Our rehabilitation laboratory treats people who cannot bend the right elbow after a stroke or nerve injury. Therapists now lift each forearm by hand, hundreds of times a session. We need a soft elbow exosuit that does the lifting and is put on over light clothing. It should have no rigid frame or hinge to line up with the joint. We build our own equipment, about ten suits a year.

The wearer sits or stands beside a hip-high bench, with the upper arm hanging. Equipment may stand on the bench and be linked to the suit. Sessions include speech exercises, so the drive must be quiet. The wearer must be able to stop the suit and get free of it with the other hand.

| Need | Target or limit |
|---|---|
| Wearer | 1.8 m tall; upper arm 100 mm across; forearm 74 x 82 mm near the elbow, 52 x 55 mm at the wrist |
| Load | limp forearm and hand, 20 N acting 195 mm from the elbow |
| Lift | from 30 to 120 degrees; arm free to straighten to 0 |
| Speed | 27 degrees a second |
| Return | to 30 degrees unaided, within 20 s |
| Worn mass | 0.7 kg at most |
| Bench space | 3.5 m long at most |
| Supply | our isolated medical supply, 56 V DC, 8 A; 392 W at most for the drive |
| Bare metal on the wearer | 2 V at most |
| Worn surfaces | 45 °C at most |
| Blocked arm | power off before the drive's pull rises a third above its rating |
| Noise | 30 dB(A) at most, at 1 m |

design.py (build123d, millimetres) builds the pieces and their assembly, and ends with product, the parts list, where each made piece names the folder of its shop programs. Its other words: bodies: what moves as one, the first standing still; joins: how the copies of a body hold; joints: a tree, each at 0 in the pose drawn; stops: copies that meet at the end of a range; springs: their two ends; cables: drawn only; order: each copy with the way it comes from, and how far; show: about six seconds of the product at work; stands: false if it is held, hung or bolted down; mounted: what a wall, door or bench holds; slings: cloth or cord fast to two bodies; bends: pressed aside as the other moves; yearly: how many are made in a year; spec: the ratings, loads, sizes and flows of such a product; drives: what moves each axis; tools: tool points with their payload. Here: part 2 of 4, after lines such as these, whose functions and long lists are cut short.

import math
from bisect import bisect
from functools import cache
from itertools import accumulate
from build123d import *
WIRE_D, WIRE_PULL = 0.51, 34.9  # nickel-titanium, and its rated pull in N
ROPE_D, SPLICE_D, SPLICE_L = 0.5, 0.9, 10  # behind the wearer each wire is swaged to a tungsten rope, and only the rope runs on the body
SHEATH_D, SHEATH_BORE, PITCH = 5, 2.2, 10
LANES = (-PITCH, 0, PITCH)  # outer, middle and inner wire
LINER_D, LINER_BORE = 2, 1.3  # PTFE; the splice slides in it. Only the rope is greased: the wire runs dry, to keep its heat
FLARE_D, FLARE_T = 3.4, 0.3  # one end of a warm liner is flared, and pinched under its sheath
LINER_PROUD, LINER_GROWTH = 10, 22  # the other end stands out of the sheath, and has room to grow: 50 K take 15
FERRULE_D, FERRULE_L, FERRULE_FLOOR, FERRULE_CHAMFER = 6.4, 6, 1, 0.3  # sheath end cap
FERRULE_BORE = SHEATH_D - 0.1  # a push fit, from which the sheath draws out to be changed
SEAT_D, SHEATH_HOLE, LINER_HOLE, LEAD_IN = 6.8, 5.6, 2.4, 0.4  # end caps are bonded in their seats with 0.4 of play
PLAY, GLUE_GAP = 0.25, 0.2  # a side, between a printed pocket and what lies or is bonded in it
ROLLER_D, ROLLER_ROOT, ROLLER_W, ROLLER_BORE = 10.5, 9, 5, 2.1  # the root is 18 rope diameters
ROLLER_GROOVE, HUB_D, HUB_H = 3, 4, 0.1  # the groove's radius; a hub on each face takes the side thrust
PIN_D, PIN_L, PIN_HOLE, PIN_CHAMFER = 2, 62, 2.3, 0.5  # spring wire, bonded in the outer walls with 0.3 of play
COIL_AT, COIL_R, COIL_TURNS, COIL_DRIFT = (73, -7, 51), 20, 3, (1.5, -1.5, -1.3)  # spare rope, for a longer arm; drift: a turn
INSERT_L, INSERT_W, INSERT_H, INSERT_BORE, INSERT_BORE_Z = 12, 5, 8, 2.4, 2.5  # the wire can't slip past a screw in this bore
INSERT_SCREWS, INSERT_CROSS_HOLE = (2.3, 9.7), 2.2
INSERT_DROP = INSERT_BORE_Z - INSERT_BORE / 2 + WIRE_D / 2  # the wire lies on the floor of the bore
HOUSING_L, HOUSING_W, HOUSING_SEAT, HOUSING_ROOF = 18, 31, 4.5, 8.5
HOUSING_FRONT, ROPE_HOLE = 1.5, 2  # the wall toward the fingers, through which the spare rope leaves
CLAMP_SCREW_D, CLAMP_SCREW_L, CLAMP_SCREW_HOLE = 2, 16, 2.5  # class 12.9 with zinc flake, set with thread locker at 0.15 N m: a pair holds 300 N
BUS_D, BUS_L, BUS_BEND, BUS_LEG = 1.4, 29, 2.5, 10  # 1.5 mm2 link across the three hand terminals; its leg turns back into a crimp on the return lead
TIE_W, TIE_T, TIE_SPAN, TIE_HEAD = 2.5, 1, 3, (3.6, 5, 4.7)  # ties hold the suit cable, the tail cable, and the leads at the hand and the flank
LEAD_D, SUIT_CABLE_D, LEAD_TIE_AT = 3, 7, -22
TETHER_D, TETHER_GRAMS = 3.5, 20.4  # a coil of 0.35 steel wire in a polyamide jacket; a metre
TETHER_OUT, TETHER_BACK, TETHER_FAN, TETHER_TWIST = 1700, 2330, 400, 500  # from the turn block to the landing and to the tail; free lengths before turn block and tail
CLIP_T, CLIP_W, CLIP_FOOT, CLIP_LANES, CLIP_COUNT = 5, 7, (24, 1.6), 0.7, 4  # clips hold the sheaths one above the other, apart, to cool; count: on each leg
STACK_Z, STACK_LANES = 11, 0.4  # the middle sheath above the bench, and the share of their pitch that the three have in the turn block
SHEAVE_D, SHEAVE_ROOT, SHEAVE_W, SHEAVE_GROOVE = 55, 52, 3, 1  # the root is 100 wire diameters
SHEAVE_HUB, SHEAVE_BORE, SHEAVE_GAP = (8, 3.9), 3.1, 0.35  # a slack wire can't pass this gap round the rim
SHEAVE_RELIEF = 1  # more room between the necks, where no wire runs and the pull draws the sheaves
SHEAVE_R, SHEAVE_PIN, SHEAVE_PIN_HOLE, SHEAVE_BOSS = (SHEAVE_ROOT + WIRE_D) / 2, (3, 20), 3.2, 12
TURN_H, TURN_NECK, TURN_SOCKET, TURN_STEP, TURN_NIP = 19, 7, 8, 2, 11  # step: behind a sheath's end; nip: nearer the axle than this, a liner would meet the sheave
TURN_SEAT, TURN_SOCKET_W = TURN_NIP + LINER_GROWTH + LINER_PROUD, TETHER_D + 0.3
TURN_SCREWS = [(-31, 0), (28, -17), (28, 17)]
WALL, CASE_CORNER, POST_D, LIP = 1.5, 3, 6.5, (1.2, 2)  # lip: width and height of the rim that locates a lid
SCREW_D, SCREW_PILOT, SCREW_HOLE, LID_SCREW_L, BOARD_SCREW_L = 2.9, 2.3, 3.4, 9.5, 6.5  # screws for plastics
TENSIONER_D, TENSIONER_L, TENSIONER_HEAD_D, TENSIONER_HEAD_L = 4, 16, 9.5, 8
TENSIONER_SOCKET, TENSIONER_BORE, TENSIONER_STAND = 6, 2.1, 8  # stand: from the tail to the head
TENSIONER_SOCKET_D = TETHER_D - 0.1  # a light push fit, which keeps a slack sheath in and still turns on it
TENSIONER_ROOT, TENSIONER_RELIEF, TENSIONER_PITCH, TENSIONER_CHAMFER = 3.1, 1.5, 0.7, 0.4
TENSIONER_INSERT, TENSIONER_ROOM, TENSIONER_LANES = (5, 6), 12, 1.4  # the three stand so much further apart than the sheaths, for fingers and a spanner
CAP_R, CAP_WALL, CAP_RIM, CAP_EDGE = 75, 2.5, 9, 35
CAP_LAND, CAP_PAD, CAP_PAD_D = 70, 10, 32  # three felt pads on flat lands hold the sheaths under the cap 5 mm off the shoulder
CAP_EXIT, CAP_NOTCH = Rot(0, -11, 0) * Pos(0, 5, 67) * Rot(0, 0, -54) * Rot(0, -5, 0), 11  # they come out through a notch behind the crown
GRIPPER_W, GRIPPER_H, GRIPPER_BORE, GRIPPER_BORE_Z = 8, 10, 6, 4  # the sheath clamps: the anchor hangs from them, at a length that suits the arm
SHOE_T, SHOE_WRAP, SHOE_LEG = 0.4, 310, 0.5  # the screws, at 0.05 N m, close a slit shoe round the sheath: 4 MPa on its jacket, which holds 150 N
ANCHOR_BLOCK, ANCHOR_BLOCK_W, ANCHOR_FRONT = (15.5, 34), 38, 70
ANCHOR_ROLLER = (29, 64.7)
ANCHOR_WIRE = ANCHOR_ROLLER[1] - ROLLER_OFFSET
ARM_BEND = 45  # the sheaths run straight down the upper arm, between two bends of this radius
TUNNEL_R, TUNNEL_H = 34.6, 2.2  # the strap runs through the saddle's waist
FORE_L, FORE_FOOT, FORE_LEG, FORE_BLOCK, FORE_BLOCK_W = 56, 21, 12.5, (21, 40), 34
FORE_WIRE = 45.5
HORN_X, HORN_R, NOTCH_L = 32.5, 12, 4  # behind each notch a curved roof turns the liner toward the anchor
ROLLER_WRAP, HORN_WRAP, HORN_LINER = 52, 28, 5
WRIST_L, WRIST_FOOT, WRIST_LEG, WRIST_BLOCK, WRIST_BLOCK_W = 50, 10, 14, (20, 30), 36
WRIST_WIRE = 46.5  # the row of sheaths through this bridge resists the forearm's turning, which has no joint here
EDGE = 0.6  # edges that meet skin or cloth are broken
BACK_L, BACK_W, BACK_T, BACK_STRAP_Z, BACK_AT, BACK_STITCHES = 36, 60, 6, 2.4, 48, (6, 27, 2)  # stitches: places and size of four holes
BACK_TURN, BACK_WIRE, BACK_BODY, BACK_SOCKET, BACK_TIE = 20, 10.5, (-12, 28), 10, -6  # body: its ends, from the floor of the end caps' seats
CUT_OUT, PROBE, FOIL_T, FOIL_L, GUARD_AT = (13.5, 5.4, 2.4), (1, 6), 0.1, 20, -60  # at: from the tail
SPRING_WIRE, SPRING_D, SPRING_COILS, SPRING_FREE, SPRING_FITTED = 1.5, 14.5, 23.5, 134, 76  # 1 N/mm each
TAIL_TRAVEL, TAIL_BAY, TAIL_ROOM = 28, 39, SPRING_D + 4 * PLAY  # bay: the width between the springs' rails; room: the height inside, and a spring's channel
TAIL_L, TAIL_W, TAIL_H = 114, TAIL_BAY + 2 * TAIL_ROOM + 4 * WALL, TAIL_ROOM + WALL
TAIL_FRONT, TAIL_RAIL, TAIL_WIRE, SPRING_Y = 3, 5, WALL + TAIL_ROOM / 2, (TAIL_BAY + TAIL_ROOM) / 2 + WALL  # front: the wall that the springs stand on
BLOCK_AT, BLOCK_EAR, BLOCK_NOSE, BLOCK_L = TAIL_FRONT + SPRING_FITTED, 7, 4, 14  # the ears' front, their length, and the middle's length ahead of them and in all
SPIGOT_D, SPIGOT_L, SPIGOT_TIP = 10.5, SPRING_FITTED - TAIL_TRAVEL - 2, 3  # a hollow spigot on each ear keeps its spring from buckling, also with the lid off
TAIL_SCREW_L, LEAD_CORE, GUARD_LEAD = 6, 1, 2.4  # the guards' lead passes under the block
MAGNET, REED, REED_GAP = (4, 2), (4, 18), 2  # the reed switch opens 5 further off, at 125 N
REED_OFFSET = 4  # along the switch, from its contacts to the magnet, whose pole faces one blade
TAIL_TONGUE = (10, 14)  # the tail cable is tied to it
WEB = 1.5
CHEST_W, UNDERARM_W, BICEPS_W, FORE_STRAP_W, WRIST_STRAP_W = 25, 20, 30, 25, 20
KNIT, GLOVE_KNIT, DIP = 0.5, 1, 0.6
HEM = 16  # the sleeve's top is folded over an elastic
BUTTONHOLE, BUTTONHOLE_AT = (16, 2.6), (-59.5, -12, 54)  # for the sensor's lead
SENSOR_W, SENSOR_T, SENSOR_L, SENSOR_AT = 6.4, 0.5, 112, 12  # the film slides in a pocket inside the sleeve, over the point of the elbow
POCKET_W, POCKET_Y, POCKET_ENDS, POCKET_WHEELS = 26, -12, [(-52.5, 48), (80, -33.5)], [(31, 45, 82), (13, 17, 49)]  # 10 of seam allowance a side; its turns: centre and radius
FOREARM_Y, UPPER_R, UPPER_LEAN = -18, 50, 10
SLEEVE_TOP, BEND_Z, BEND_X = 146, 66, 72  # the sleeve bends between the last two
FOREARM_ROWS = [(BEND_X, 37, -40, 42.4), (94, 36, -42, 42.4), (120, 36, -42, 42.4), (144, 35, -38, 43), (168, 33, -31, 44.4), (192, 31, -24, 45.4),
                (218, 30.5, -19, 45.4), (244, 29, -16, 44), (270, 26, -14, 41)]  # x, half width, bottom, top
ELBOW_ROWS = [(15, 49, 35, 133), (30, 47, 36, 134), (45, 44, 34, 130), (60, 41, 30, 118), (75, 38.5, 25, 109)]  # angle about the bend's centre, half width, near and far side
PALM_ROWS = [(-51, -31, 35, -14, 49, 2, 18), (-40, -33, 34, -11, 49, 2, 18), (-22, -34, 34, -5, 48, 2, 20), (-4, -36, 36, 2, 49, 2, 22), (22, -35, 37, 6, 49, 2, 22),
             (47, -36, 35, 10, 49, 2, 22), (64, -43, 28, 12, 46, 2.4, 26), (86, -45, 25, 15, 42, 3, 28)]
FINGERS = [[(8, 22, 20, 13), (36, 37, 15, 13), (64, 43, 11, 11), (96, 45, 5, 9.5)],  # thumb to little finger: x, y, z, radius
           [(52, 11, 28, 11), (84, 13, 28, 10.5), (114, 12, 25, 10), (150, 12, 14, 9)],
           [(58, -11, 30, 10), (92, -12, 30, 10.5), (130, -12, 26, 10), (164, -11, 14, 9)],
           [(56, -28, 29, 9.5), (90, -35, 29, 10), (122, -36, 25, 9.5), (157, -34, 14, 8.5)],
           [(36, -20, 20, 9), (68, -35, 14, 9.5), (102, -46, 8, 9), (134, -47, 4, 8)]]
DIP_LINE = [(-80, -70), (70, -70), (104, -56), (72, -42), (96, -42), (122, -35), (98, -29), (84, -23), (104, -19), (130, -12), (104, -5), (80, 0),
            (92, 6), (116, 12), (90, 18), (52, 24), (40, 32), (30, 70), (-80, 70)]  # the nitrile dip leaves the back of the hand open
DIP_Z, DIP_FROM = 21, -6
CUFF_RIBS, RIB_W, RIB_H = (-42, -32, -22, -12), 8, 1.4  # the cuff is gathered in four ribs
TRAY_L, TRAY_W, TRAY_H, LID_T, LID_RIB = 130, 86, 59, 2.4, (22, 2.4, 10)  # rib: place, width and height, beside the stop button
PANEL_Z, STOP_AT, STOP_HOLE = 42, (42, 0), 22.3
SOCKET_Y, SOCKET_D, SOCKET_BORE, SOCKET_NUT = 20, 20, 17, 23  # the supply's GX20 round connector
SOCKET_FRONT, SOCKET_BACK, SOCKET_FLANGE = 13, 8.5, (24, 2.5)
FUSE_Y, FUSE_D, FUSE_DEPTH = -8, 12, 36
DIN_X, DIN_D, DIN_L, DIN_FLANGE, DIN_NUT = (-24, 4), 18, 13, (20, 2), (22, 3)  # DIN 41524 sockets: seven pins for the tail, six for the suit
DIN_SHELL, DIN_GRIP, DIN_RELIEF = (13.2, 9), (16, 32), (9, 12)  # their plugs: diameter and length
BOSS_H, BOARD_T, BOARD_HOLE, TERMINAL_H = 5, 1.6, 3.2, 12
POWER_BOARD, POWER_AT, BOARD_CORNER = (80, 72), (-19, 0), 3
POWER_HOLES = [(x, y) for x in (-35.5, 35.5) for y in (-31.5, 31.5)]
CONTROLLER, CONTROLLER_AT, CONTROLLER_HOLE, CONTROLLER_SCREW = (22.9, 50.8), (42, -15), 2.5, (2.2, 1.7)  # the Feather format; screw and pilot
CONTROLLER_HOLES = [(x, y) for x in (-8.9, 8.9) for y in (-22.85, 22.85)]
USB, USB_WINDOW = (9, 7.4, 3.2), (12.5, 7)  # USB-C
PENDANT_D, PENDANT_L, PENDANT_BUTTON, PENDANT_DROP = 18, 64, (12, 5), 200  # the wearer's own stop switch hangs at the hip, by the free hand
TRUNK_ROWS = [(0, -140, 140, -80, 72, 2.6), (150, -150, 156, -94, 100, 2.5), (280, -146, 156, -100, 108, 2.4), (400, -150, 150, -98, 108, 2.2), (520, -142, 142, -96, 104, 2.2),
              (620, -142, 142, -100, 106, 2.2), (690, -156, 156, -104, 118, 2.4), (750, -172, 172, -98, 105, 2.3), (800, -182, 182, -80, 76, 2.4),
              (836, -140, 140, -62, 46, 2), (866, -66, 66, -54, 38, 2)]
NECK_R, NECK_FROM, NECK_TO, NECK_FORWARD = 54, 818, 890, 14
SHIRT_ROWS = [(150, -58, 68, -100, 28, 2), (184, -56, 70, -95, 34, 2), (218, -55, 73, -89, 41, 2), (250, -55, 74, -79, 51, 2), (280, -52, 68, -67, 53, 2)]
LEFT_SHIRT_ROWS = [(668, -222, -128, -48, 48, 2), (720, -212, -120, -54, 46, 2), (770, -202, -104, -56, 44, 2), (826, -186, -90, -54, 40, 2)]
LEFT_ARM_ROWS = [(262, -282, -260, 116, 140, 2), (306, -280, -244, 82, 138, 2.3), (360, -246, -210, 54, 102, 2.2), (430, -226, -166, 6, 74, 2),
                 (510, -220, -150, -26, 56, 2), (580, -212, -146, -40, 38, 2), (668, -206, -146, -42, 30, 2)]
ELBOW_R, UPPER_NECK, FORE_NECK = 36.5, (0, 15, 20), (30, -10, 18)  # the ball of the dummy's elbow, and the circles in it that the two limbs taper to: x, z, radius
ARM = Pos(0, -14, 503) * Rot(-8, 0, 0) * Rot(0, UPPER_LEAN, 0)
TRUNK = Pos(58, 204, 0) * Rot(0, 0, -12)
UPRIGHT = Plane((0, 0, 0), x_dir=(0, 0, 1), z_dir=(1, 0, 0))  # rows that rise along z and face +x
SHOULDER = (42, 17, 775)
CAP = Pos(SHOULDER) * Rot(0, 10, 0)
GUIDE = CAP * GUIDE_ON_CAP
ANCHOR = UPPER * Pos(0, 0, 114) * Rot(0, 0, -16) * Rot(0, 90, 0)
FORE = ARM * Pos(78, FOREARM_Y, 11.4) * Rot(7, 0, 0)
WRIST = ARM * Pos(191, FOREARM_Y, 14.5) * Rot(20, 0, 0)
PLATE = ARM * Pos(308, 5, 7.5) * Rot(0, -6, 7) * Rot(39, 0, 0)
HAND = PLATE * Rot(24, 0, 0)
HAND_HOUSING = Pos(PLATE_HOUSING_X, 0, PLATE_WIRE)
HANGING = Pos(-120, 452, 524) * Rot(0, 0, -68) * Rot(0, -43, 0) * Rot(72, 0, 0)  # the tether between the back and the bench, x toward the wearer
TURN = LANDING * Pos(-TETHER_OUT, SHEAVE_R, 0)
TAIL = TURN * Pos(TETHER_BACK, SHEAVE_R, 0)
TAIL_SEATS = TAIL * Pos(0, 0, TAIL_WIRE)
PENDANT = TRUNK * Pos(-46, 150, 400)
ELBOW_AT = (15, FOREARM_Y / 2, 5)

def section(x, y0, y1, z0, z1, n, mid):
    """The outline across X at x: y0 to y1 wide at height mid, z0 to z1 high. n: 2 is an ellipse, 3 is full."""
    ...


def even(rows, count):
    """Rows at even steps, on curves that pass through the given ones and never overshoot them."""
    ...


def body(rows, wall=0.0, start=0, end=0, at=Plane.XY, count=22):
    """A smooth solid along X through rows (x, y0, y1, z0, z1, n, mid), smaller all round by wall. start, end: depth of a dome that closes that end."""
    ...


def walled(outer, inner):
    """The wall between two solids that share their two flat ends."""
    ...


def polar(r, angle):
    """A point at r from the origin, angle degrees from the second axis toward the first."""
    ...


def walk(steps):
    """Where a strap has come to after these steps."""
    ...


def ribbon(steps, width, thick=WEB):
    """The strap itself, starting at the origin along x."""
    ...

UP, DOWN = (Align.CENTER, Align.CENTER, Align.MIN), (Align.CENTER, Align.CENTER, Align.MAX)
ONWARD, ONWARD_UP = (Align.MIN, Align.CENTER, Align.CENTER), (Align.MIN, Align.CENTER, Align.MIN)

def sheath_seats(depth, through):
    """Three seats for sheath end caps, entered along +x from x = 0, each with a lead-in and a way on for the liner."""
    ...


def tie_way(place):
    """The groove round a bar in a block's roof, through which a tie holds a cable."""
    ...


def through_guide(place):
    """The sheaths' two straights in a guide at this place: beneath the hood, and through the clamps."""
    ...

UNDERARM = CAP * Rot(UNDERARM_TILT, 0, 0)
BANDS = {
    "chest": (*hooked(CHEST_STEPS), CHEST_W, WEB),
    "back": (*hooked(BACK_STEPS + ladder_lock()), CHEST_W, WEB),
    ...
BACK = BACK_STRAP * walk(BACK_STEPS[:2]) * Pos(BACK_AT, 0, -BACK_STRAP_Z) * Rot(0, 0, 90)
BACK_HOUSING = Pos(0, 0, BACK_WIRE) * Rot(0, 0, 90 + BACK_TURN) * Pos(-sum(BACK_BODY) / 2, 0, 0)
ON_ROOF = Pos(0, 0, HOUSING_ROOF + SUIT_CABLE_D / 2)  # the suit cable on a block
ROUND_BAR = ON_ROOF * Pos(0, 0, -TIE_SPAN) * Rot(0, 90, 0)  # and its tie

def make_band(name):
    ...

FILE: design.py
def make_back_strap():
    return make_band("back")


def make_flank_strap():
    return make_band("flank")


def make_hook_patch():
    return make_band("hook patch")


def make_sensor_pocket():
    return make_band("pocket")


def make_glove_loop():
    return make_band("glove loop")


def make_plate_hook():
    return make_band("plate hook")


def make_buckle_loop():
    return make_band("buckle loop")


def make_underarm_strap():
    return make_band("underarm")


def make_biceps_strap():
    return make_band("biceps")


def make_forearm_strap():
    return make_band("forearm")


def make_wrist_strap():
    return make_band("wrist")


def make_anchor_pad():
    return make_band("anchor pad")


def make_saddle_pad():
    return make_band("saddle pad")


def make_cuff_tab():
    return make_band("cuff tab")


def make_cap_pad():
    with BuildPart() as pad:
        Cylinder(CAP_PAD_D / 2, CAP_PAD, align=(Align.CENTER, Align.CENTER, Align.MIN))
    return pad.part


def make_back_block():
    (low, high), (x, y, d) = BACK_BODY, BACK_STITCHES
    with BuildPart() as block:
        with BuildSketch():
            RectangleRounded(BACK_L, BACK_W, 3)
            with GridLocations(2 * x, 2 * y, 2, 2):
                Circle(d / 2, mode=Mode.SUBTRACT)
        extrude(amount=BACK_T)
        with BuildSketch(Plane(BACK_HOUSING * Pos((low + high) / 2, 0, -BACK_WIRE))):
            RectangleRounded(high - low, HOUSING_W, 1)
        extrude(amount=BACK_WIRE + HOUSING_ROOF)
        chamfer(block.edges().group_by(Axis.Z)[-1], EDGE)
        with Locations((0, 0, BACK_STRAP_Z - WEB / 2)):
            Box(CHEST_W + 1, 2 * BACK_W, TUNNEL_H, align=(Align.CENTER, Align.CENTER, Align.MIN), mode=Mode.SUBTRACT)
        with Locations(BACK_HOUSING * Pos(high, 0, 0) * Rot(0, 0, 180)):
            add(sheath_seats(high, high - low), mode=Mode.SUBTRACT)
        with Locations(*[BACK_HOUSING * Pos(low, y, 0) * Rot(0, -90, 0) for y in LANES]):
            CounterSinkHole(TETHER_D / 2 + GLUE_GAP, TETHER_D / 2 + GLUE_GAP + LEAD_IN, BACK_SOCKET, 90)
        add(tie_way(BACK_HOUSING * Pos(BACK_TIE, 0, 0) * ROUND_BAR), mode=Mode.SUBTRACT)
    return block.part


def make_tether_clip():
    """It is bonded to the middle sheath; the other two slide in it as the tether bends."""
    with BuildPart() as clip:
        with BuildSketch(Plane.YZ):
            with Locations((0, STACK_Z)):
                SlotCenterToCenter(2 * PITCH * CLIP_LANES, CLIP_W, rotation=90)
            Rectangle(CLIP_W, STACK_Z, align=(Align.CENTER, Align.MIN))
            Rectangle(*CLIP_FOOT, align=(Align.CENTER, Align.MIN))
            for y in LANES:
                with Locations((0, STACK_Z + y * CLIP_LANES)):
                    Circle(TETHER_D / 2 + (PLAY if y else GLUE_GAP), mode=Mode.SUBTRACT)
        extrude(amount=CLIP_T / 2, both=True)
        chamfer([edge for end in clip.faces().filter_by(Axis.X) for hole in end.inner_wires() for edge in hole.edges()], LEAD_IN)
    return clip.part


# Turn block: the axle stands on the origin, and the two necks point along x

STACK_HALF = 1.5 * PITCH * STACK_LANES + PLAY


def turn_outline():
    with BuildSketch() as outline:
        Circle(SHEAVE_D / 2 + SHEAVE_GAP + WALL)
        Rectangle(TURN_SCREWS[1][0] + POST_D / 2, 2 * SHEAVE_R, align=(Align.MIN, Align.CENTER))
        with Locations((0, -SHEAVE_R), (0, SHEAVE_R)):
            Rectangle(TURN_SEAT + TURN_SOCKET, TURN_NECK, align=(Align.MIN, Align.CENTER))
        with Locations(TURN_SCREWS[0]):
            Circle(POST_D / 2)
    return outline.sketch


def make_turn_block():
    outline = turn_outline()
    with BuildPart() as block:
        extrude(outline, TURN_H)
        with BuildSketch(Plane.XY.offset(WALL)):  # the sheaves' pocket, and a gallery in each neck
            Circle(SHEAVE_D / 2 + SHEAVE_GAP)
            with Locations((0, -SHEAVE_R), (0, SHEAVE_R)):
                Rectangle(TURN_SEAT - TURN_STEP, TURN_NECK - 2 * WALL, align=(Align.MIN, Align.CENTER))
            Rectangle(TURN_SCREWS[1][0] - POST_D / 2, 2 * SHEAVE_R, align=(Align.MIN, Align.CENTER))
        extrude(amount=TURN_H, mode=Mode.SUBTRACT)
        with Locations((SHEAVE_RELIEF, 0, WALL)):  # the relief ends under the lid's lip
            Cylinder(SHEAVE_D / 2 + SHEAVE_GAP, STACK_Z + STACK_HALF - WALL, align=UP, mode=Mode.SUBTRACT)
        Cylinder(SHEAVE_BOSS / 2, STACK_Z - STACK_HALF, align=UP)
        with Locations((0, 0, STACK_Z - STACK_HALF)):
            CounterSinkHole(SHEAVE_PIN_HOLE / 2, SHEAVE_PIN_HOLE / 2 + LEAD_IN, SHEAVE_PIN[1] / 2 - STACK_HALF, 90)
        with Locations(*[Pos(TURN_SEAT + TURN_SOCKET, side * SHEAVE_R, STACK_Z + y * STACK_LANES) * Rot(0, 90, 0) for side in (-1, 1) for y in LANES]):
            Hole(LINER_HOLE / 2, TURN_SOCKET + TURN_STEP)
        with BuildSketch(Plane.YZ.offset(TURN_SEAT)):  # the three sheaths of a leg are bonded in one socket
            with Locations((-SHEAVE_R, STACK_Z), (SHEAVE_R, STACK_Z)):
                SlotCenterToCenter(2 * PITCH * STACK_LANES, TURN_SOCKET_W, rotation=90)
        extrude(amount=TURN_SOCKET, mode=Mode.SUBTRACT)
        chamfer([edge for end in block.faces().filter_by(Axis.X).group_by(Axis.X)[-1] for edge in end.inner_wires()[0].edges()], LEAD_IN)
        with Locations(*[(x, y, TURN_H) for x, y in TURN_SCREWS]):
            Hole(SCREW_PILOT / 2, LID_SCREW_L)
    return block.part


def make_turn_lid():
    """Its underside lies on z = 0. A lip lies against the pocket's wall between the necks, and takes the pull on the axle's upper end."""
    outline, low, high = turn_outline(), STACK_Z + STACK_HALF - TURN_H, STACK_Z + SHEAVE_PIN[1] / 2 + PLAY - TURN_H
    with BuildPart() as lid:
        extrude(outline, WALL)
        with BuildSketch():
            with Locations((PLAY, 0)):
                Circle(SHEAVE_D / 2 + SHEAVE_GAP - PLAY)
                Circle(SHEAVE_D / 2 + SHEAVE_GAP - PLAY - LIP[0], mode=Mode.SUBTRACT)
        extrude(amount=low)
        chamfer(lid.faces().sort_by(Axis.Z)[0].outer_wire().edges(), LEAD_IN)
        with Locations(Pos(0, 0, low) * Rot(180, 0, 0)):
            Cylinder(SHEAVE_BOSS / 2, high - low + 1, align=DOWN)
            CounterSinkHole(SHEAVE_PIN_HOLE / 2, SHEAVE_PIN_HOLE / 2 + LEAD_IN, high - low, 90)
        with Locations(*TURN_SCREWS):
            Hole(SCREW_HOLE / 2)
    return lid.part


# Tail: its front lies on x = 0, and the wires come in along x

TAIL_POSTS = [(BLOCK_AT + BLOCK_EAR + POST_D / 2, side * (TAIL_W - POST_D - WALL) / 2) for side in (-1, 1)]
TAIL_SCREWS = [*((TENSIONER_ROOM / 2, side * PITCH * TENSIONER_LANES / 2) for side in (-1, 1)), *TAIL_POSTS]
BETWEEN_WIRES = PITCH * TENSIONER_LANES / 2
MAGNET_Y = -BETWEEN_WIRES
REED_AT = (BLOCK_AT - BLOCK_NOSE + BLOCK_L + REED_GAP + REED[0] / 2, MAGNET_Y + REED_OFFSET, WALL + REED[0] / 2 + 1)
GUARD_WAY = (BETWEEN_WIRES + PITCH / 2, WALL + GUARD_LEAD / 2 + PLAY)


def make_tail_case():
    with BuildPart() as case:
        with BuildSketch():
            RectangleRounded(TAIL_L, TAIL_W, CASE_CORNER, align=(Align.MIN, Align.CENTER))
        extrude(amount=TAIL_H)
        with Locations((TAIL_FRONT, 0, WALL)):
            Box(TAIL_L - TAIL_FRONT - WALL, TAIL_W - 2 * WALL, TAIL_ROOM, align=ONWARD_UP, mode=Mode.SUBTRACT)
        Box(TENSIONER_ROOM, TAIL_BAY, TAIL_H, align=ONWARD_UP)
        with GridLocations(0, TAIL_BAY + WALL, 1, 2):  # rails that guide springs and block; their step ends the block's travel
            Box(BLOCK_AT + BLOCK_EAR, WALL, WALL + TAIL_RAIL, align=ONWARD_UP)
            Box(BLOCK_AT - TAIL_TRAVEL, WALL, TAIL_H, align=ONWARD_UP)
        with Locations(*[(BLOCK_AT + BLOCK_EAR, side * SPRING_Y) for side in (-1, 1)]):  # posts
            Box(POST_D, TAIL_ROOM, TAIL_H, align=ONWARD_UP)
        with Locations(*[Pos(0, y * TENSIONER_LANES, TAIL_WIRE) * Rot(0, -90, 0) for y in LANES]):
            CounterBoreHole(TENSIONER_D / 2 + PLAY, TENSIONER_INSERT[0] / 2, TENSIONER_INSERT[1] + 1, TENSIONER_ROOM)
        with Locations(Pos(0, *GUARD_WAY) * Rot(0, -90, 0)):
            CounterSinkHole(GUARD_LEAD / 2 + GLUE_GAP, GUARD_LEAD / 2 + GLUE_GAP + LEAD_IN, TENSIONER_ROOM, 90)
        with Locations(REED_AT[:2]):  # the reed switch's cradle
            Box(REED[0] + 2 * LIP[0], REED[1], REED_AT[2], align=UP)
        with Locations(REED_AT):
            Cylinder(REED[0] / 2 + GLUE_GAP, REED[1], rotation=(90, 0, 0), mode=Mode.SUBTRACT)
        with Locations((TAIL_L, 0, 0)):
            Box(*TAIL_TONGUE, TAIL_WIRE - SUIT_CABLE_D / 2, align=ONWARD_UP)
        with Locations(Pos(TAIL_L - WALL / 2, 0, TAIL_WIRE) * Rot(0, 90, 0)):
            Cylinder(SUIT_CABLE_D / 2 + PLAY, WALL, mode=Mode.SUBTRACT)
        add(tie_way(Pos(TAIL_L + TAIL_TONGUE[0] / 2, 0, TAIL_WIRE) * ON_ROOF.inverse() * ROUND_BAR), mode=Mode.SUBTRACT)
        with Locations(*[(x, y, TAIL_H) for x, y in TAIL_SCREWS]):
            Hole(SCREW_PILOT / 2, LID_SCREW_L)
    return case.part


def make_tail_lid():
    """Its underside lies on z = 0, with a lip in the bay behind the posts."""
    start = BLOCK_AT + BLOCK_EAR + POST_D
    length, width = TAIL_L - WALL - start - 2 * PLAY, TAIL_W - 2 * WALL - 2 * PLAY
    with BuildPart() as lid:
        with BuildSketch():
            RectangleRounded(TAIL_L, TAIL_W, CASE_CORNER, align=(Align.MIN, Align.CENTER))
            with Locations(*TAIL_SCREWS):
                Circle(SCREW_HOLE / 2, mode=Mode.SUBTRACT)
        extrude(amount=WALL)
        with BuildSketch():
            with Locations((start + PLAY + length / 2, 0)):
                Rectangle(length, width)
                Rectangle(length - 2 * LIP[0], width - 2 * LIP[0], mode=Mode.SUBTRACT)
        extrude(amount=-LIP[1])
        chamfer(lid.faces().sort_by(Axis.Z)[0].outer_wire().edges(), LEAD_IN)
    return lid.part


def make_tail_block():
    """The springs bear on x = 0, and the middle wire lies along x. The inserts slide in from behind, and the wires draw them against the nose."""
    ys, high, rear = [y * TENSIONER_LANES for y in LANES], TAIL_ROOM - 2 * PLAY, BLOCK_L - BLOCK_NOSE
    with BuildPart() as block:
        Box(BLOCK_EAR, TAIL_W - 2 * WALL - 4 * PLAY, high, align=ONWARD)
        with Locations((-BLOCK_NOSE, 0, 0)):
            Box(BLOCK_L, TAIL_BAY - 4 * PLAY, high, align=ONWARD)
        with Locations(*[Pos(0, side * SPRING_Y, 0) * Rot(0, -90, 0) for side in (-1, 1)]):
            Cylinder(SPIGOT_D / 2, SPIGOT_L - SPIGOT_TIP, align=UP)
            with Locations((0, 0, SPIGOT_L)):
                Cone(SPIGOT_D / 2, SPIGOT_D / 2 - LEAD_IN, SPIGOT_TIP, align=DOWN)
                Hole(SPIGOT_D / 2 - WALL)
        with Locations(*[(0, side * (TAIL_BAY + WALL) / 2, -TAIL_ROOM / 2) for side in (-1, 1)]):
            Box(BLOCK_EAR, WALL + 4 * PLAY, TAIL_RAIL + 2 * PLAY, align=ONWARD_UP, mode=Mode.SUBTRACT)
        with Locations(*[(rear - INSERT_L, y, -INSERT_DROP) for y in ys]):
            Box(INSERT_L, INSERT_W + 2 * PLAY, INSERT_H + PLAY, align=ONWARD_UP, mode=Mode.SUBTRACT)
        chamfer([edge for mouth in block.faces().sort_by(Axis.X)[-1].inner_wires() for edge in mouth.edges().filter_by(Axis.Z)], LEAD_IN)
        with Locations(*[(rear - INSERT_L + x, y, high / 2) for x in INSERT_SCREWS for y in ys]):
            Hole(CLAMP_SCREW_HOLE / 2, high / 2)
        with Locations(*[Pos(-BLOCK_NOSE, y, 0) * Rot(0, -90, 0) for y in ys]):
            CounterSinkHole(LINER_HOLE / 2, LINER_HOLE / 2 + LEAD_IN, BLOCK_L - INSERT_L, 90)
        with Locations(Pos(rear, MAGNET_Y, REED_AT[2] - TAIL_WIRE) * Rot(0, 90, 0)):
            Hole(MAGNET[0] / 2 + GLUE_GAP, MAGNET[1])
        with Locations((-BLOCK_NOSE, GUARD_WAY[0], -TAIL_ROOM / 2)):
            Box(BLOCK_L, 2 * GUARD_LEAD, GUARD_LEAD + 1, align=ONWARD_UP, mode=Mode.SUBTRACT)
    return block.part


# Sheaths, liners and wires. A course is a list of stations along the middle lane: a straight (place, length, spread), with x along it and y across the row of three,
# or a free point (at, outward) with the way that points away from the body there; where that way is shorter than 1, the three draw together by as much.

def arcs(points, ways, step=50):
    """A smooth line through points, leaving and arriving along two ways, as pairs of tangent arcs: one to a step, or fewer on a long plain bend."""
    line, edges = Edge.make_spline(points, ways, scale=False), []
    if line.length - (points[-1] - points[0]).length < 1e-5:
        return [Edge.make_line(points[0], points[-1])]
    count = min(math.ceil(line.length / step), 3 * len(points) - 2)
    for k in range(count):
        start, end, out, into = line @ (k / count), line @ ((k + 1) / count), line % (k / count), line % ((k + 1) / count)
        chord = end - start
        reach = chord.dot(chord) / (chord.dot(out + into) + math.sqrt(chord.dot(out + into) ** 2 + 2 * (1 - out.dot(into)) * chord.dot(chord)))
        middle = (start + end + (out - into) * reach) / 2
        edges += [Edge.make_tangent_arc(start, out, middle), Edge.make_tangent_arc(middle, chord - (out + into) * reach, end)]
    return edges


def course(stations, lane, lead=0.0, tail=0.0):
    """The edges of one lane's path; lead and tail lengthen its first and last straight."""
    def middle(station):
        return station[0].position if isinstance(station[0], Location) else Vector(station[0])

    edges, points, way = [], [], None
    for k, (place, more, *spread) in enumerate(stations):
        if isinstance(place, Location):
            plane = Plane(place * Pos(0, lane * math.prod(spread), 0))
            start = plane.origin - plane.x_dir * lead * (k == 0)
            end = plane.origin + plane.x_dir * (more + tail * (k == len(stations) - 1))
            if points:
                edges += arcs([*points, start], [way, plane.x_dir])
            edges.append(Edge.make_line(start, end))
            points, way = [end], plane.x_dir
        else:
            across = Vector(more).cross(middle(stations[k + 1]) - middle(stations[k - 1])).normalized() * min(1, Vector(more).length)
            points.append(Vector(place) + across * lane)
    return edges


def taut(before, after, radius):
    """From the end of one straight to the start of another: a bend, a straight and a bend."""
    start, out, end, into, near, far = before @ 1, before % 1, after @ 0, after % 0, 0, 0
    for _ in range(20):
        along = (end - into * far - start - out * near).normalized()
        near, far = (radius * math.tan(math.radians(along.get_angle(heading)) / 2) for heading in (out, into))
    first, last = start + (out + along) * near, end - (into + along) * far
    return [Edge.make_tangent_arc(start, out, first), Edge.make_line(first, last), Edge.make_tangent_arc(last, along, end)]


def rod(edges, d):
    path = Wire(edges)
    with BuildPart() as swept:
        with BuildSketch(Plane(path @ 0, z_dir=path % 0)):
            Circle(d / 2)
        sweep(path=path)
    return swept.part


def hose(edges, outer, bore):
    return walled(rod(edges, outer), rod(edges, bore))


GRIP = FERRULE_L - FERRULE_FLOOR  # length of sheath in an end cap
TENSIONER_SEAT = TENSIONER_SOCKET - TENSIONER_STAND - TENSIONER_HEAD_L  # from the tail to the sheath's end
STACKED = Pos(0, 0, STACK_Z) * Rot(90, 0, 0)  # the row of three, on edge above the bench
OUT_CLIPS = [TURN * Pos(TETHER_FAN + (TETHER_OUT - TETHER_FAN) * k / (CLIP_COUNT - 1), -SHEAVE_R, 0) for k in range(CLIP_COUNT)]
TAIL_CLIPS = [TAIL * Rot(0, 0, 180) * Pos(TETHER_TWIST + (TETHER_BACK - TETHER_TWIST - TETHER_FAN) * k / (CLIP_COUNT - 1), 0, 0) for k in range(CLIP_COUNT)]
CLIPS = [*OUT_CLIPS, HANGING * STACKED.inverse(), *TAIL_CLIPS]
TAIL_COURSE = [(TAIL_SEATS * Pos(TENSIONER_SEAT, 0, 0) * Rot(0, 0, 180), TENSIONER_SEAT - GUARD_AT + FOIL_L, TENSIONER_LANES),
               (TAIL_CLIPS[0] * Pos(-CLIP_T, 0, 0) * STACKED, TETHER_BACK - TETHER_TWIST - TETHER_FAN + 2 * CLIP_T, CLIP_LANES),
               (TURN * Pos(TURN_SEAT + TURN_SOCKET + 1, SHEAVE_R, 0) * Rot(0, 0, 180) * STACKED, TURN_SOCKET + 1, STACK_LANES)]
# The splices lie at the hanging clip. As the arm straightens they slide 140 toward the back block, and stay 190 short of it
TO_SPLICE = [(TURN * Pos(TURN_SEAT, -SHEAVE_R, 0) * STACKED, TURN_SOCKET + 1, STACK_LANES),
             (OUT_CLIPS[0] * Pos(-CLIP_T, 0, 0) * STACKED, TETHER_OUT - TETHER_FAN + 2 * CLIP_T, CLIP_LANES), (HANGING * Pos(-SPLICE_L, 0, 0), 2 * SPLICE_L, CLIP_LANES)]
THROUGH_BACK = (BACK * BACK_HOUSING * Pos(BACK_BODY[0] - 1, 0, 0), BACK_BODY[1] - BACK_BODY[0] + 2)
# From the back block over the shoulder, and beneath the cap to the guide
REAR_RUN = [THROUGH_BACK, ((-18, 104, 830), (-0.6, 0, 0.8)), (CAP * CAP_EXIT * Pos(-20, 0, 0), 20), *through_guide(GUIDE)]
INTO_ANCHOR = (ANCHOR * Pos(ANCHOR_BLOCK[0] - 1, 0, ANCHOR_WIRE), GRIP + 1)
FORE_COURSE = [(FORE * Pos(FORE_BLOCK[1] - GRIP, 0, FORE_WIRE), GRIP + 1), (WRIST * Pos(WRIST_BLOCK[0] - 1, 0, WRIST_WIRE), WRIST_BLOCK[1] - WRIST_BLOCK[0] + 2),
               (PLATE * HAND_HOUSING * Pos(LEAD_TIE_AT - TIE_W, 0, 0), HOUSING_SEAT - FERRULE_FLOOR - LEAD_TIE_AT + TIE_W)]
HORN_END = FORE * Pos(HORN_X, 0, FORE_WIRE + HORN_R) * Rot(0, HORN_WRAP, 0) * Pos(-HORN_LINER, 0, -HORN_R)
HORN_COURSE = [(HORN_END, HORN_LINER), (FORE * Pos(HORN_X, 0, FORE_WIRE), FORE_BLOCK[1] + 1 - HORN_X), *FORE_COURSE[1:]]
TO_TAIL_INSERT = BLOCK_AT - BLOCK_NOSE + BLOCK_L - INSERT_L - TENSIONER_SEAT  # from a sheath's ends to the inserts and to the roller's pin
TO_HAND_INSERT = HOUSING_L - INSERT_L - HOUSING_SEAT + FERRULE_FLOOR
TO_PIN = ANCHOR_ROLLER[0] - ANCHOR_BLOCK[0] - GRIP

def to_anchor(stations, lane, lead=0.0, tail=0.0):
    """One lane's path along these stations of the tether, over the shoulder and down the upper arm."""
    edges, (last,) = course([*stations, *REAR_RUN], lane, lead), course([INTO_ANCHOR], lane, 0, tail)
    return [*edges, *taut(edges[-1], last, ARM_BEND), last]


def wire_course(lane):
    """From the clamp in the tail block, round the sheave, to the splice."""
    back, out = course(TAIL_COURSE, lane, TO_TAIL_INSERT + INSERT_L, TURN_SEAT), course(TO_SPLICE, lane, TURN_SEAT, -SPLICE_L)
    return [*back, Edge.make_tangent_arc(back[-1] @ 1, back[-1] % 1, out[0] @ 0), *out]


def flared(edges):
    """A liner with a flare at its far end."""
    with BuildPart() as liner:
        add(hose(edges, LINER_D, LINER_BORE))
        with BuildSketch(Plane(edges[-1] @ 1, z_dir=edges[-1] % 1)):
            Circle(FLARE_D / 2)
            Circle((LINER_D + LINER_BORE) / 4, mode=Mode.SUBTRACT)
        extrude(amount=-FLARE_T)
    return liner.part


def tail_sheath_course(lane):
    return course(TAIL_COURSE, lane, 0, -FLARE_T)


def tether_sheath_course(lane):
    return course([*TO_SPLICE, THROUGH_BACK], lane, 0, 1 + BACK_SOCKET - THROUGH_BACK[1])


def make_tail_sheath(lane):
    return hose(tail_sheath_course(lane), TETHER_D, SHEATH_BORE)


def make_tether_sheath(lane):
    return hose(tether_sheath_course(lane), TETHER_D, SHEATH_BORE)


def make_long_sheath(lane):
    return hose(to_anchor([], lane, BACK_BODY[0] - 1 - FERRULE_FLOOR, -FLARE_T), SHEATH_D, SHEATH_BORE)


def make_forearm_sheath(lane):
    return hose(course(FORE_COURSE, lane), SHEATH_D, SHEATH_BORE)


def make_tail_liner(lane):
    """It is fast in the turn block, and grows into the tail."""
    return flared(course(TAIL_COURSE, lane, TENSIONER_ROOM + LINER_PROUD - TENSIONER_SEAT))


def make_long_liner(lane):
    """It is fast in the anchor's end cap, short of the roller, and grows into the turn block's gallery."""
    return flared(to_anchor(TO_SPLICE, lane, LINER_PROUD))


def make_forearm_liner(lane):
    return hose(course(HORN_COURSE, lane, 0, TO_HAND_INSERT), LINER_D, LINER_BORE)


def make_long_wire(lane):
    return rod(wire_course(lane), WIRE_D)


def make_upper_rope(lane):
    """A wire's rope from the splice to the anchor's roller."""
    return rod(to_anchor(TO_SPLICE[-1:], lane, -SPLICE_L, TO_PIN), ROPE_D)


def make_forearm_wire(lane):
    """The same rope from the saddle's horn to its clamp on the hand, and its spare end in a coil."""
    edges = course(HORN_COURSE, lane, 0, TO_HAND_INSERT + INSERT_L + HOUSING_FRONT + 1)
    turns = [k / 8 for k in range(8 * COIL_TURNS + 1)]
    coil = [(HAND * Pos(COIL_AT) * Rot(0, 8, 0) * Pos(Vector(COIL_DRIFT) * t) * Pos(*polar(COIL_R + lane / 6, 360 * t + 20), 0)).position for t in turns]
    return rod([*edges, *arcs([edges[-1] @ 1, *coil], [edges[-1] % 1, (coil[-1] - coil[-2] + coil[1] - coil[0]).normalized()])], ROPE_D)


# Small metal pieces

def make_end_cap():
    with BuildPart() as cap:
        Cylinder(FERRULE_D / 2, FERRULE_L, align=(Align.CENTER, Align.CENTER, Align.MIN))
        chamfer(cap.edges().group_by(Axis.Z)[0], FERRULE_CHAMFER)
        with Locations((0, 0, FERRULE_L)):
            CounterBoreHole(LINER_HOLE / 2, FERRULE_BORE / 2, GRIP)
    return cap.part


def make_tensioner():
    """The tether's sheath sits in its head: screwing it out lengthens the wire's way and draws the wire taut."""
    r, head, root, edge = TENSIONER_D / 2, TENSIONER_HEAD_D / 2, TENSIONER_ROOT / 2, TENSIONER_CHAMFER
    with BuildPart() as screw:
        with BuildSketch(Plane.XZ):
            Polygon((0, -TENSIONER_L), (root, -TENSIONER_L), (r, r - root - TENSIONER_L), (r, -TENSIONER_RELIEF), (root, -TENSIONER_RELIEF), (root, 0),
                    (head - edge, 0), (head, edge), (head, TENSIONER_HEAD_L - edge), (head - edge, TENSIONER_HEAD_L), (0, TENSIONER_HEAD_L), align=None)
        revolve(axis=Axis.Z)
        with Locations((0, 0, TENSIONER_HEAD_L)):
            CounterBoreHole(TENSIONER_BORE / 2, TENSIONER_SOCKET_D / 2, TENSIONER_SOCKET)
    return screw.part


def make_roller():
    with BuildPart() as roller:
        Cylinder(ROLLER_D / 2, ROLLER_W)
        Cylinder(HUB_D / 2, ROLLER_W + 2 * HUB_H)
        Torus(ROLLER_ROOT / 2 + ROLLER_GROOVE, ROLLER_GROOVE, mode=Mode.SUBTRACT)
        Hole(ROLLER_BORE / 2)
    return roller.part


def make_sheave():
    with BuildPart() as sheave:
        Cylinder(SHEAVE_D / 2, SHEAVE_W)
        Cylinder(SHEAVE_HUB[0] / 2, SHEAVE_HUB[1])
        with BuildSketch():
            Circle(SHEAVE_D)
            Circle(SHEAVE_ROOT / 2, mode=Mode.SUBTRACT)
        extrude(amount=SHEAVE_GROOVE / 2, both=True, mode=Mode.SUBTRACT)
        Hole(SHEAVE_BORE / 2)
    return sheave.part


def make_anchor_pin():
    with BuildPart() as axle:
        Cylinder(PIN_D / 2, PIN_L)
        chamfer(axle.edges().filter_by(GeomType.CIRCLE), PIN_CHAMFER)
    return axle.part


def screw_clamp(width, height, bore, bore_z):
    """A brass block with a bore along x, and two screws that press what lies in it onto its floor."""
    with BuildPart() as clamp:
        Box(INSERT_L, width, height, align=(Align.MIN, Align.CENTER, Align.MIN))
        with Locations(Pos(INSERT_L, 0, bore_z) * Rot(0, 90, 0)):
            Hole(bore / 2)
        with Locations(*[(x, 0, height) for x in INSERT_SCREWS]):
            Hole(CLAMP_SCREW_D / 2, height - bore_z)
    return clamp.part


def make_sheath_clamp():
    return screw_clamp(GRIPPER_W, GRIPPER_H, GRIPPER_BORE, GRIPPER_BORE_Z)


def make_clamp_shoe():
    """A strip curled into a slit sleeve."""
    return ribbon([(SHOE_LEG, SHOE_WRAP, (SHEATH_D + SHOE_T) / 2, 0), (SHOE_LEG, 0, 0, 0)], INSERT_L, SHOE_T)


def make_terminal_insert():
    with BuildPart() as insert:
        add(screw_clamp(INSERT_W, INSERT_H, INSERT_BORE, INSERT_BORE_Z))
        with Locations(Pos(INSERT_SCREWS[1], -INSERT_W / 2, INSERT_BORE_Z) * Rot(90, 0, 0)):
            Hole(INSERT_CROSS_HOLE / 2)
    return insert.part


def make_terminal_link():
    with BuildPart() as link:
        with BuildLine(Plane.XZ) as middle:
            FilletPolyline((0, -BUS_L / 2), (0, BUS_L / 2 + BUS_BEND), (-BUS_BEND - BUS_LEG, BUS_L / 2 + BUS_BEND), radius=BUS_BEND)
        with BuildSketch(Plane.XY.offset(-BUS_L / 2)):
            Circle(BUS_D / 2)
        sweep(path=middle.wire())
    return link.part


# Sleeve, bend sensor and glove

def oval(place, half_width, near, far, less=0.0):
    """An ellipse in the XY plane of place, from near to far along its x, smaller all round by less, in four quarters."""
    plane = Plane(place * Pos((near + far) / 2, 0, 0))
    a, b = (far - near) / 2 - less, half_width - less
    quarter = math.sqrt(0.5)
    corners = [(a, 0), (a, b), (0, b), (-a, b), (-a, 0), (-a, -b), (0, -b), (a, -b), (a, 0)]
    return Wire([Edge.make_bezier(*(plane.from_local_coords(at) for at in corners[k:k + 3]), weights=[1, quarter, 1]) for k in range(0, 8, 2)])


def upper_oval(z, less):
    middle, half = z * math.tan(math.radians(UPPER_LEAN)), UPPER_R / math.cos(math.radians(UPPER_LEAN))
    return oval(Pos(0, 0, z) * Rot(0, 180, 0), UPPER_R, middle - half, middle + half, less)


def forearm_oval(row, less):
    x, half_width, bottom, top = row
    return oval(Pos(x, FOREARM_Y, 0) * Rot(0, 90, 0), half_width, -top, -bottom, less)


def elbow_place(angle):
    return Pos(BEND_X, FOREARM_Y * angle / 90, BEND_Z) * Rot(0, 180 - angle, 0)


def ovals(part, less):
    """Sections of the sleeve's outside over one part of the arm, smaller all round by less."""
    return {"upper": [upper_oval(z, less) for z in (SLEEVE_TOP, BEND_Z)],
            "elbow": [upper_oval(BEND_Z, less), *(oval(elbow_place(angle), *sizes, less) for angle, *sizes in ELBOW_ROWS), forearm_oval(FOREARM_ROWS[0], less)],
            "forearm": [forearm_oval(row, less) for row in FOREARM_ROWS]}[part]


def sleeve(part):
    """The sleeve is knitted as one tube, a fifth smaller than the arm."""
    return walled(*(Solid.make_loft(ovals(part, less)) for less in (0, KNIT)))


def make_upper_sleeve():
    with BuildPart() as top:
        loft([Face(section) for section in ovals("upper", 0)])
        loft([Face(upper_oval(z, -2 * KNIT)) for z in (SLEEVE_TOP, SLEEVE_TOP - HEM)])
        loft([Face(section) for section in ovals("upper", KNIT)], mode=Mode.SUBTRACT)
    return top.part


def make_elbow_sleeve():
    with BuildPart() as bend:
        add(sleeve("elbow"))
        with BuildSketch(Plane.YZ.offset(BUTTONHOLE_AT[0])):
            with Locations(BUTTONHOLE_AT[1:]):
                SlotOverall(*BUTTONHOLE, rotation=90)
        extrude(amount=5, both=True, mode=Mode.SUBTRACT)
    return bend.part


def make_forearm_sleeve():
    return sleeve("forearm")


def make_bend_sensor():
    """A resistive film between the pocket and the sleeve. Only its top is held: the rest slides as the knit stretches."""
    steps = [(run - SENSOR_AT * (k == 0), angle, radius + (KNIT + SENSOR_T) / 2, 0) for k, (run, angle, radius, _) in enumerate(BANDS["pocket"][1][:-1])]
    rest = SENSOR_L - sum(run + radius * math.radians(angle) for run, angle, radius, _ in steps)
    return ribbon([*steps, (rest, 0, 0, 0)], SENSOR_W, SENSOR_T)


@cache
def hand_form(less):
    fingers = [body([(x, y - r, y + r, z - r, z + r, 2) for x, y, z, r in rows], less, 8, 9) for rows in FINGERS]
    return body(PALM_ROWS, less, end=12).fuse(*fingers)


def cuff_section(x, more):
    """The glove's outline at x, larger all round by more."""
    x, y0, y1, z0, z1, n, mid = min(even(PALM_ROWS, 500), key=lambda row: abs(row[0] - x))
    return section(x, y0 - more, y1 + more, z0 - more, z1 + more, n, mid)


def make_glove():
    with BuildPart() as glove:
        add(hand_form(0))
        for x in CUFF_RIBS:
            loft([Face(cuff_section(x + along * RIB_W / 2, -GLOVE_KNIT / 2 if along else RIB_H)) for along in (-1, 0, 1)])
        add(hand_form(GLOVE_KNIT), mode=Mode.SUBTRACT)
    return glove.part


def make_glove_dip():
    """The nitrile layer that gives the palm and the fingers their grip."""
    with BuildPart() as dip:
        add(hand_form(-DIP))
        add(hand_form(0), mode=Mode.SUBTRACT)
        split(bisect_by=Plane.YZ.offset(DIP_FROM))
        with BuildSketch(Plane.XY.offset(DIP_Z)):
            Polygon(*DIP_LINE, align=None)
        extrude(amount=40, mode=Mode.SUBTRACT)
    return dip.part



def under_cap():
    """The room that the cap takes over the shoulder."""
    with BuildPart() as room:
        Sphere(CAP_R + 3)
        split(bisect_by=Plane.XZ.offset(-CAP_EDGE - 2))
        split(bisect_by=Plane.XY.offset(-CAP_RIM - 2))
    return CAP * room.part


def armpit():
    """The way of the underarm strap between arm and trunk."""
    place, steps = BANDS["underarm"][:2]
    return UNDERARM * place * walk(steps[:3]) * ribbon([*steps[3:5], (steps[5][0], 0, 0, 0)], UNDERARM_W + 2, WEB + 2)


def make_dummy_trunk():
    with BuildPart() as trunk:
        add(body(TRUNK_ROWS, at=UPRIGHT, count=30))
        add(body(LEFT_SHIRT_ROWS, end=46, at=UPRIGHT, count=16))
        with Locations((NECK_FORWARD, 0, NECK_FROM)):
            Cylinder(NECK_R, 100, align=(Align.CENTER, Align.CENTER, Align.MIN), mode=Mode.SUBTRACT)
        add(TRUNK.inverse() * ARM * body(SHIRT_ROWS, -0.5, at=UPRIGHT, count=8), mode=Mode.SUBTRACT)
        with Locations(TRUNK.inverse() * Pos(SHOULDER)):
            Sphere(CAP_LAND - CAP_PAD, mode=Mode.SUBTRACT)
        add([TRUNK.inverse() * room for room in (under_cap(), armpit())], mode=Mode.SUBTRACT)
    return trunk.part


def make_dummy_neck():
    with BuildPart() as neck:
        Cylinder(NECK_R, NECK_TO - NECK_FROM, align=(Align.CENTER, Align.CENTER, Align.MIN))
        fillet(neck.edges().group_by(Axis.Z)[-1], 8)
    return neck.part


def make_dummy_left_arm():
    with BuildPart() as arm:
        add(body(LEFT_ARM_ROWS, start=12, at=UPRIGHT))
        add(body(TRUNK_ROWS, -0.5, at=UPRIGHT, count=30), mode=Mode.SUBTRACT)
    return arm.part


def make_dummy_upper_arm():
    with BuildPart() as arm:
        add(body(SHIRT_ROWS, at=UPRIGHT, count=8))
        with Locations(ARM.inverse() * Pos(SHOULDER)):
            Sphere(CAP_LAND - CAP_PAD)
        loft([Face(upper_oval(z, KNIT)) for z in (SLEEVE_TOP + 10, BEND_Z)])
        add(ARM.inverse() * armpit(), mode=Mode.SUBTRACT)
        x, z, r = UPPER_NECK
        loft([Face(upper_oval(BEND_Z, KNIT)), Face(oval(Pos(x, ELBOW_AT[1], z) * Rot(0, 180, 0), r, -r, r))])
        with Locations(ELBOW_AT):
            Sphere(ELBOW_R)
    return arm.part


def make_dummy_forearm():
    x, z, r = FORE_NECK
    with BuildPart() as arm:
        loft([Face(section) for section in ovals("forearm", KNIT)])
        add(ARM.inverse() * HAND * hand_form(GLOVE_KNIT + 0.1))
        loft([Face(forearm_oval(FOREARM_ROWS[0], KNIT)), Face(oval(Pos(x, ELBOW_AT[1], z) * Rot(0, 90, 0), r, -r, r))])
        with Locations(ELBOW_AT):
            Sphere(ELBOW_R + 0.2, mode=Mode.SUBTRACT)
        with Locations((POCKET_ENDS[1][0] + 1, POCKET_Y, POCKET_ENDS[1][1] + 2 * KNIT)):  # the flesh gives way to the sensor's pocket
            Box(BEND_X, POCKET_W + 1, 20, align=(Align.MAX, Align.CENTER, Align.MAX), mode=Mode.SUBTRACT)
    return arm.part


# Bench unit

def on_end(y):
    """A place on the outside of the wall where the supply comes in, with z out of it."""
    return Pos(-TRAY_L / 2, y, PANEL_Z) * Rot(0, -90, 0)


def on_side(x):
    """And on the wall toward the tether."""
    return Pos(x, TRAY_W / 2, PANEL_Z) * Rot(-90, 0, 0)


BOARD_Z = WALL + BOSS_H
POWER_BOSSES, CONTROLLER_BOSSES = ([(at[0] + x, at[1] + y) for x, y in holes] for at, holes in ((POWER_AT, POWER_HOLES), (CONTROLLER_AT, CONTROLLER_HOLES)))
TRAY_SCREWS = [(x * (TRAY_L - POST_D) / 2, y * (TRAY_W - POST_D) / 2) for x in (-1, 1) for y in (-1, 1)]


def tray_room(less=0.0):
    """The room between the tray's walls and its corner posts, smaller all round by less."""
    with BuildSketch() as room:
        Rectangle(TRAY_L - 2 * (WALL + less), TRAY_W - 2 * (WALL + less))
        with GridLocations(TRAY_L, TRAY_W, 2, 2):
            RectangleRounded(2 * (POST_D + less), 2 * (POST_D + less), CASE_CORNER + less, mode=Mode.SUBTRACT)
    return room.sketch


def make_tray():
    room = tray_room()
    with BuildPart() as tray:
        with BuildSketch():
            RectangleRounded(TRAY_L, TRAY_W, CASE_CORNER)
        extrude(amount=TRAY_H)
        extrude(Pos(0, 0, WALL) * room, TRAY_H, mode=Mode.SUBTRACT)
        for bosses, d, pilot in ((POWER_BOSSES, SCREW_D, SCREW_PILOT), (CONTROLLER_BOSSES, *CONTROLLER_SCREW)):
            with Locations(*[(x, y, BOARD_Z) for x, y in bosses]):
                Cylinder(d / 2 + WALL, BOSS_H, align=DOWN)
                Hole(pilot / 2, BOARD_SCREW_L - BOARD_T + 0.6)
        with Locations(*[(x, y, TRAY_H) for x, y in TRAY_SCREWS]):
            Hole(SCREW_PILOT / 2, LID_SCREW_L)
        for place, d in ((on_end(SOCKET_Y), SOCKET_D), (on_end(FUSE_Y), FUSE_D), *((on_side(x), DIN_D) for x in DIN_X)):
            with Locations(place):
                Hole(d / 2 + GLUE_GAP, WALL)
        with BuildSketch(Plane.XZ.offset(TRAY_W / 2)):
            with Locations((CONTROLLER_AT[0], BOARD_Z + BOARD_T + USB[2] / 2)):
                RectangleRounded(*USB_WINDOW, 2)
        extrude(amount=-WALL, mode=Mode.SUBTRACT)
    return tray.part


def make_tray_lid():
    """Its underside lies on z = 0. A rib carries a blow on the stop button to the long walls."""
    lip = tray_room(PLAY) - tray_room(PLAY + LIP[0])
    with BuildPart() as lid:
        with BuildSketch():
            RectangleRounded(TRAY_L, TRAY_W, CASE_CORNER)
        extrude(amount=LID_T)
        chamfer(lid.edges().group_by(Axis.Z)[-1], LEAD_IN)
        extrude(lip, LIP[1], dir=(0, 0, -1))
        chamfer(lid.faces().sort_by(Axis.Z)[0].outer_wire().edges(), LEAD_IN)
        with Locations((LID_RIB[0], 0)):
            Box(LID_RIB[1], TRAY_W - 2 * (WALL + PLAY + LEAD_IN), LID_RIB[2], align=DOWN)
        with Locations(STOP_AT):
            Hole(STOP_HOLE / 2)
        with Locations(*TRAY_SCREWS):
            Hole(SCREW_HOLE / 2)
    return lid.part


def make_power_board():
    with BuildPart() as board:
        with BuildSketch():
            RectangleRounded(*POWER_BOARD, BOARD_CORNER)
            with Locations(*POWER_HOLES):
                Circle(BOARD_HOLE / 2, mode=Mode.SUBTRACT)
        extrude(amount=BOARD_T)
    return board.part


# Bought pieces

def make_controller():
    with BuildPart() as board:
        with BuildSketch():
            RectangleRounded(*CONTROLLER, 2.5)
            with Locations(*CONTROLLER_HOLES):
                Circle(CONTROLLER_HOLE / 2, mode=Mode.SUBTRACT)
        extrude(amount=BOARD_T)
        with Locations((0, 0, BOARD_T)):
            Box(10, 10, 1.4, align=UP)  # processor
            with GridLocations(20.3, 0, 2, 1):
                Box(2.5, 38, 2.5, align=UP)  # rows of pins
            with Locations((0, (USB[1] - CONTROLLER[1]) / 2 - 1)):
                Box(*USB, align=UP)
    return board.part


def make_din_socket():
    """Its flange seats on z = 0."""
    with BuildPart() as socket:
        Cylinder(DIN_FLANGE[0] / 2, DIN_FLANGE[1], align=UP)
        Cylinder(DIN_D / 2, DIN_L, align=DOWN)
        with Locations((0, 0, DIN_FLANGE[1])):
            CounterSinkHole(DIN_SHELL[0] / 2, DIN_SHELL[0] / 2 + LEAD_IN, DIN_SHELL[1], 90)
            with Locations((0, DIN_SHELL[0] / 2, 0)):
                Hole(1.2, DIN_SHELL[1])  # keyway
    return socket.part


def make_din_plug():
    """Its grip begins at z = 0."""
    with BuildPart() as plug:
        Cylinder(DIN_GRIP[0] / 2, DIN_GRIP[1], align=UP)
        fillet(plug.edges().group_by(Axis.Z)[-1], 3)
        Cylinder(DIN_RELIEF[0] / 2, DIN_GRIP[1] + DIN_RELIEF[1], align=UP)
        Cylinder(DIN_SHELL[0] / 2, DIN_SHELL[1], align=DOWN)
        with Locations((0, DIN_SHELL[0] / 2, 0)):
            Cylinder(1, DIN_SHELL[1], align=DOWN)  # key
    return plug.part


def make_pendant():
    """It hangs from z = 0, with its button at the far end."""
    with BuildPart() as pendant:
        Cylinder(PENDANT_D / 2, PENDANT_L, align=DOWN)
        fillet(pendant.edges().group_by(Axis.Z)[-1], 6)
        with Locations((0, 0, -PENDANT_L)):
            Cylinder(PENDANT_BUTTON[0] / 2, PENDANT_BUTTON[1], align=DOWN)
        fillet(pendant.edges().group_by(Axis.Z)[0], 2)
    return pendant.part


def make_pendant_lead():
    """The length on which the pendant hangs from the flank strap."""
    return rod(course([(PENDANT * Rot(0, -90, 0), PENDANT_DROP), (IN_BAND_TIE * Pos(-TIE_W, 0, 0), 2 * TIE_W)], 0), LEAD_D)


def make_supply_socket():
    """The back of the panel lies on z = 0."""
    with BuildPart() as socket:
        Cylinder(SOCKET_D / 2, SOCKET_FRONT, align=UP)
        Cylinder(SOCKET_FLANGE[0] / 2, SOCKET_FLANGE[1], align=DOWN)
        Cylinder(SOCKET_D / 2, SOCKET_BACK, align=DOWN)
        with Locations((0, 0, 1)):
            Cylinder(SOCKET_BORE / 2, SOCKET_FRONT, align=UP, mode=Mode.SUBTRACT)
            with Locations((0, SOCKET_BORE / 2, 0)):
                Cylinder(0.8, SOCKET_FRONT - 2, align=UP)  # key
    return socket.part


def make_stop_button():
    """A 22 mm stop button without its contact blocks; its collar seats on z = 0."""
    with BuildPart() as button:
        Cylinder(29.5 / 2, 11, align=UP)
        Cylinder(22 / 2, 13, align=DOWN)
        Cylinder(9, 20, align=UP)
        with Locations((0, 0, 20)):
            Cylinder(20, 19, align=UP)
        fillet(button.edges().group_by(Axis.Z)[-1], 9)
    return button.part


def make_stop_contacts():
    with BuildPart() as blocks:
        with Locations((0, 0, -13)):
            Box(29.5, 29.5, 6, align=DOWN)
        with Locations((0, 0, -19)):
            Box(20, 38, 28, align=DOWN)
    return blocks.part


def make_fuse_holder():
    """Its collar seats on z = 0, and its cap unscrews from the front."""
    with BuildPart() as holder:
        Cylinder(FUSE_D / 2, 12, align=DOWN)
        Cylinder(FUSE_D / 2 - 1, FUSE_DEPTH, align=DOWN)
        Cylinder(FUSE_D / 2 + 1.5, 3, align=UP)
        Cylinder(FUSE_D / 2, 11, align=UP)
        fillet(holder.edges().group_by(Axis.Z)[-1], 1)
    return holder.part


def make_cable_tie(d, span=TIE_SPAN):
    """Drawn tight round a core of this diameter, and round what lies beside it toward -x."""
    with BuildPart() as tie:
        with BuildSketch():
            with Locations((-span / 2, 0)):
                SlotCenterToCenter(span, d + 2 * TIE_T)
                SlotCenterToCenter(span, d, mode=Mode.SUBTRACT)
        extrude(amount=TIE_W / 2, both=True)
        with Locations((-span - (d + TIE_T) / 2, 0, 0)):
            Box(*TIE_HEAD, align=(Align.MAX, Align.CENTER, Align.CENTER))
    return tie.part


def make_cut_out():
    with BuildPart() as switch:
        Box(*CUT_OUT, align=UP)
    return switch.part


def make_guard_foil():
    """Wrapped round a sheath, which lies along x, and the cut-out on top of it."""
    half, low, r = CUT_OUT[1] / 2, TETHER_D / 2, TETHER_D / 2
    leave = math.degrees(math.atan2(half, low) + math.acos(r / math.hypot(half, low)))
    with BuildPart() as foil:
        with BuildSketch(mode=Mode.PRIVATE) as inside:
            with BuildLine():
                Polyline(polar(r, -leave), (-half, low), (-half, low + CUT_OUT[2]), (half, low + CUT_OUT[2]), (half, low), polar(r, leave))
                ThreePointArc(polar(r, leave), (0, -r), polar(r, -leave))
            make_face()
        with BuildSketch(Plane.YZ):
            offset(inside.sketch, FOIL_T)
            add(inside.sketch, mode=Mode.SUBTRACT)
        extrude(amount=FOIL_L / 2, both=True)
    return foil.part


def make_slug(d, length, edge):
    """A dowel, a magnet or a round sensor, standing on z = 0."""
    with BuildPart() as slug:
        Cylinder(d / 2, length, align=UP)
        chamfer(slug.edges().filter_by(GeomType.CIRCLE), edge)
    return slug.part


def make_overload_spring():
    return make_bush(SPRING_D, SPRING_D - 2 * SPRING_WIRE, SPRING_FITTED, UP)


def make_nut(d, flats, high):
    with BuildPart() as nut:
        with BuildSketch():
            RegularPolygon(flats / 2, 6, major_radius=False)
            Circle(d / 2, mode=Mode.SUBTRACT)
        extrude(amount=high)
    return nut.part
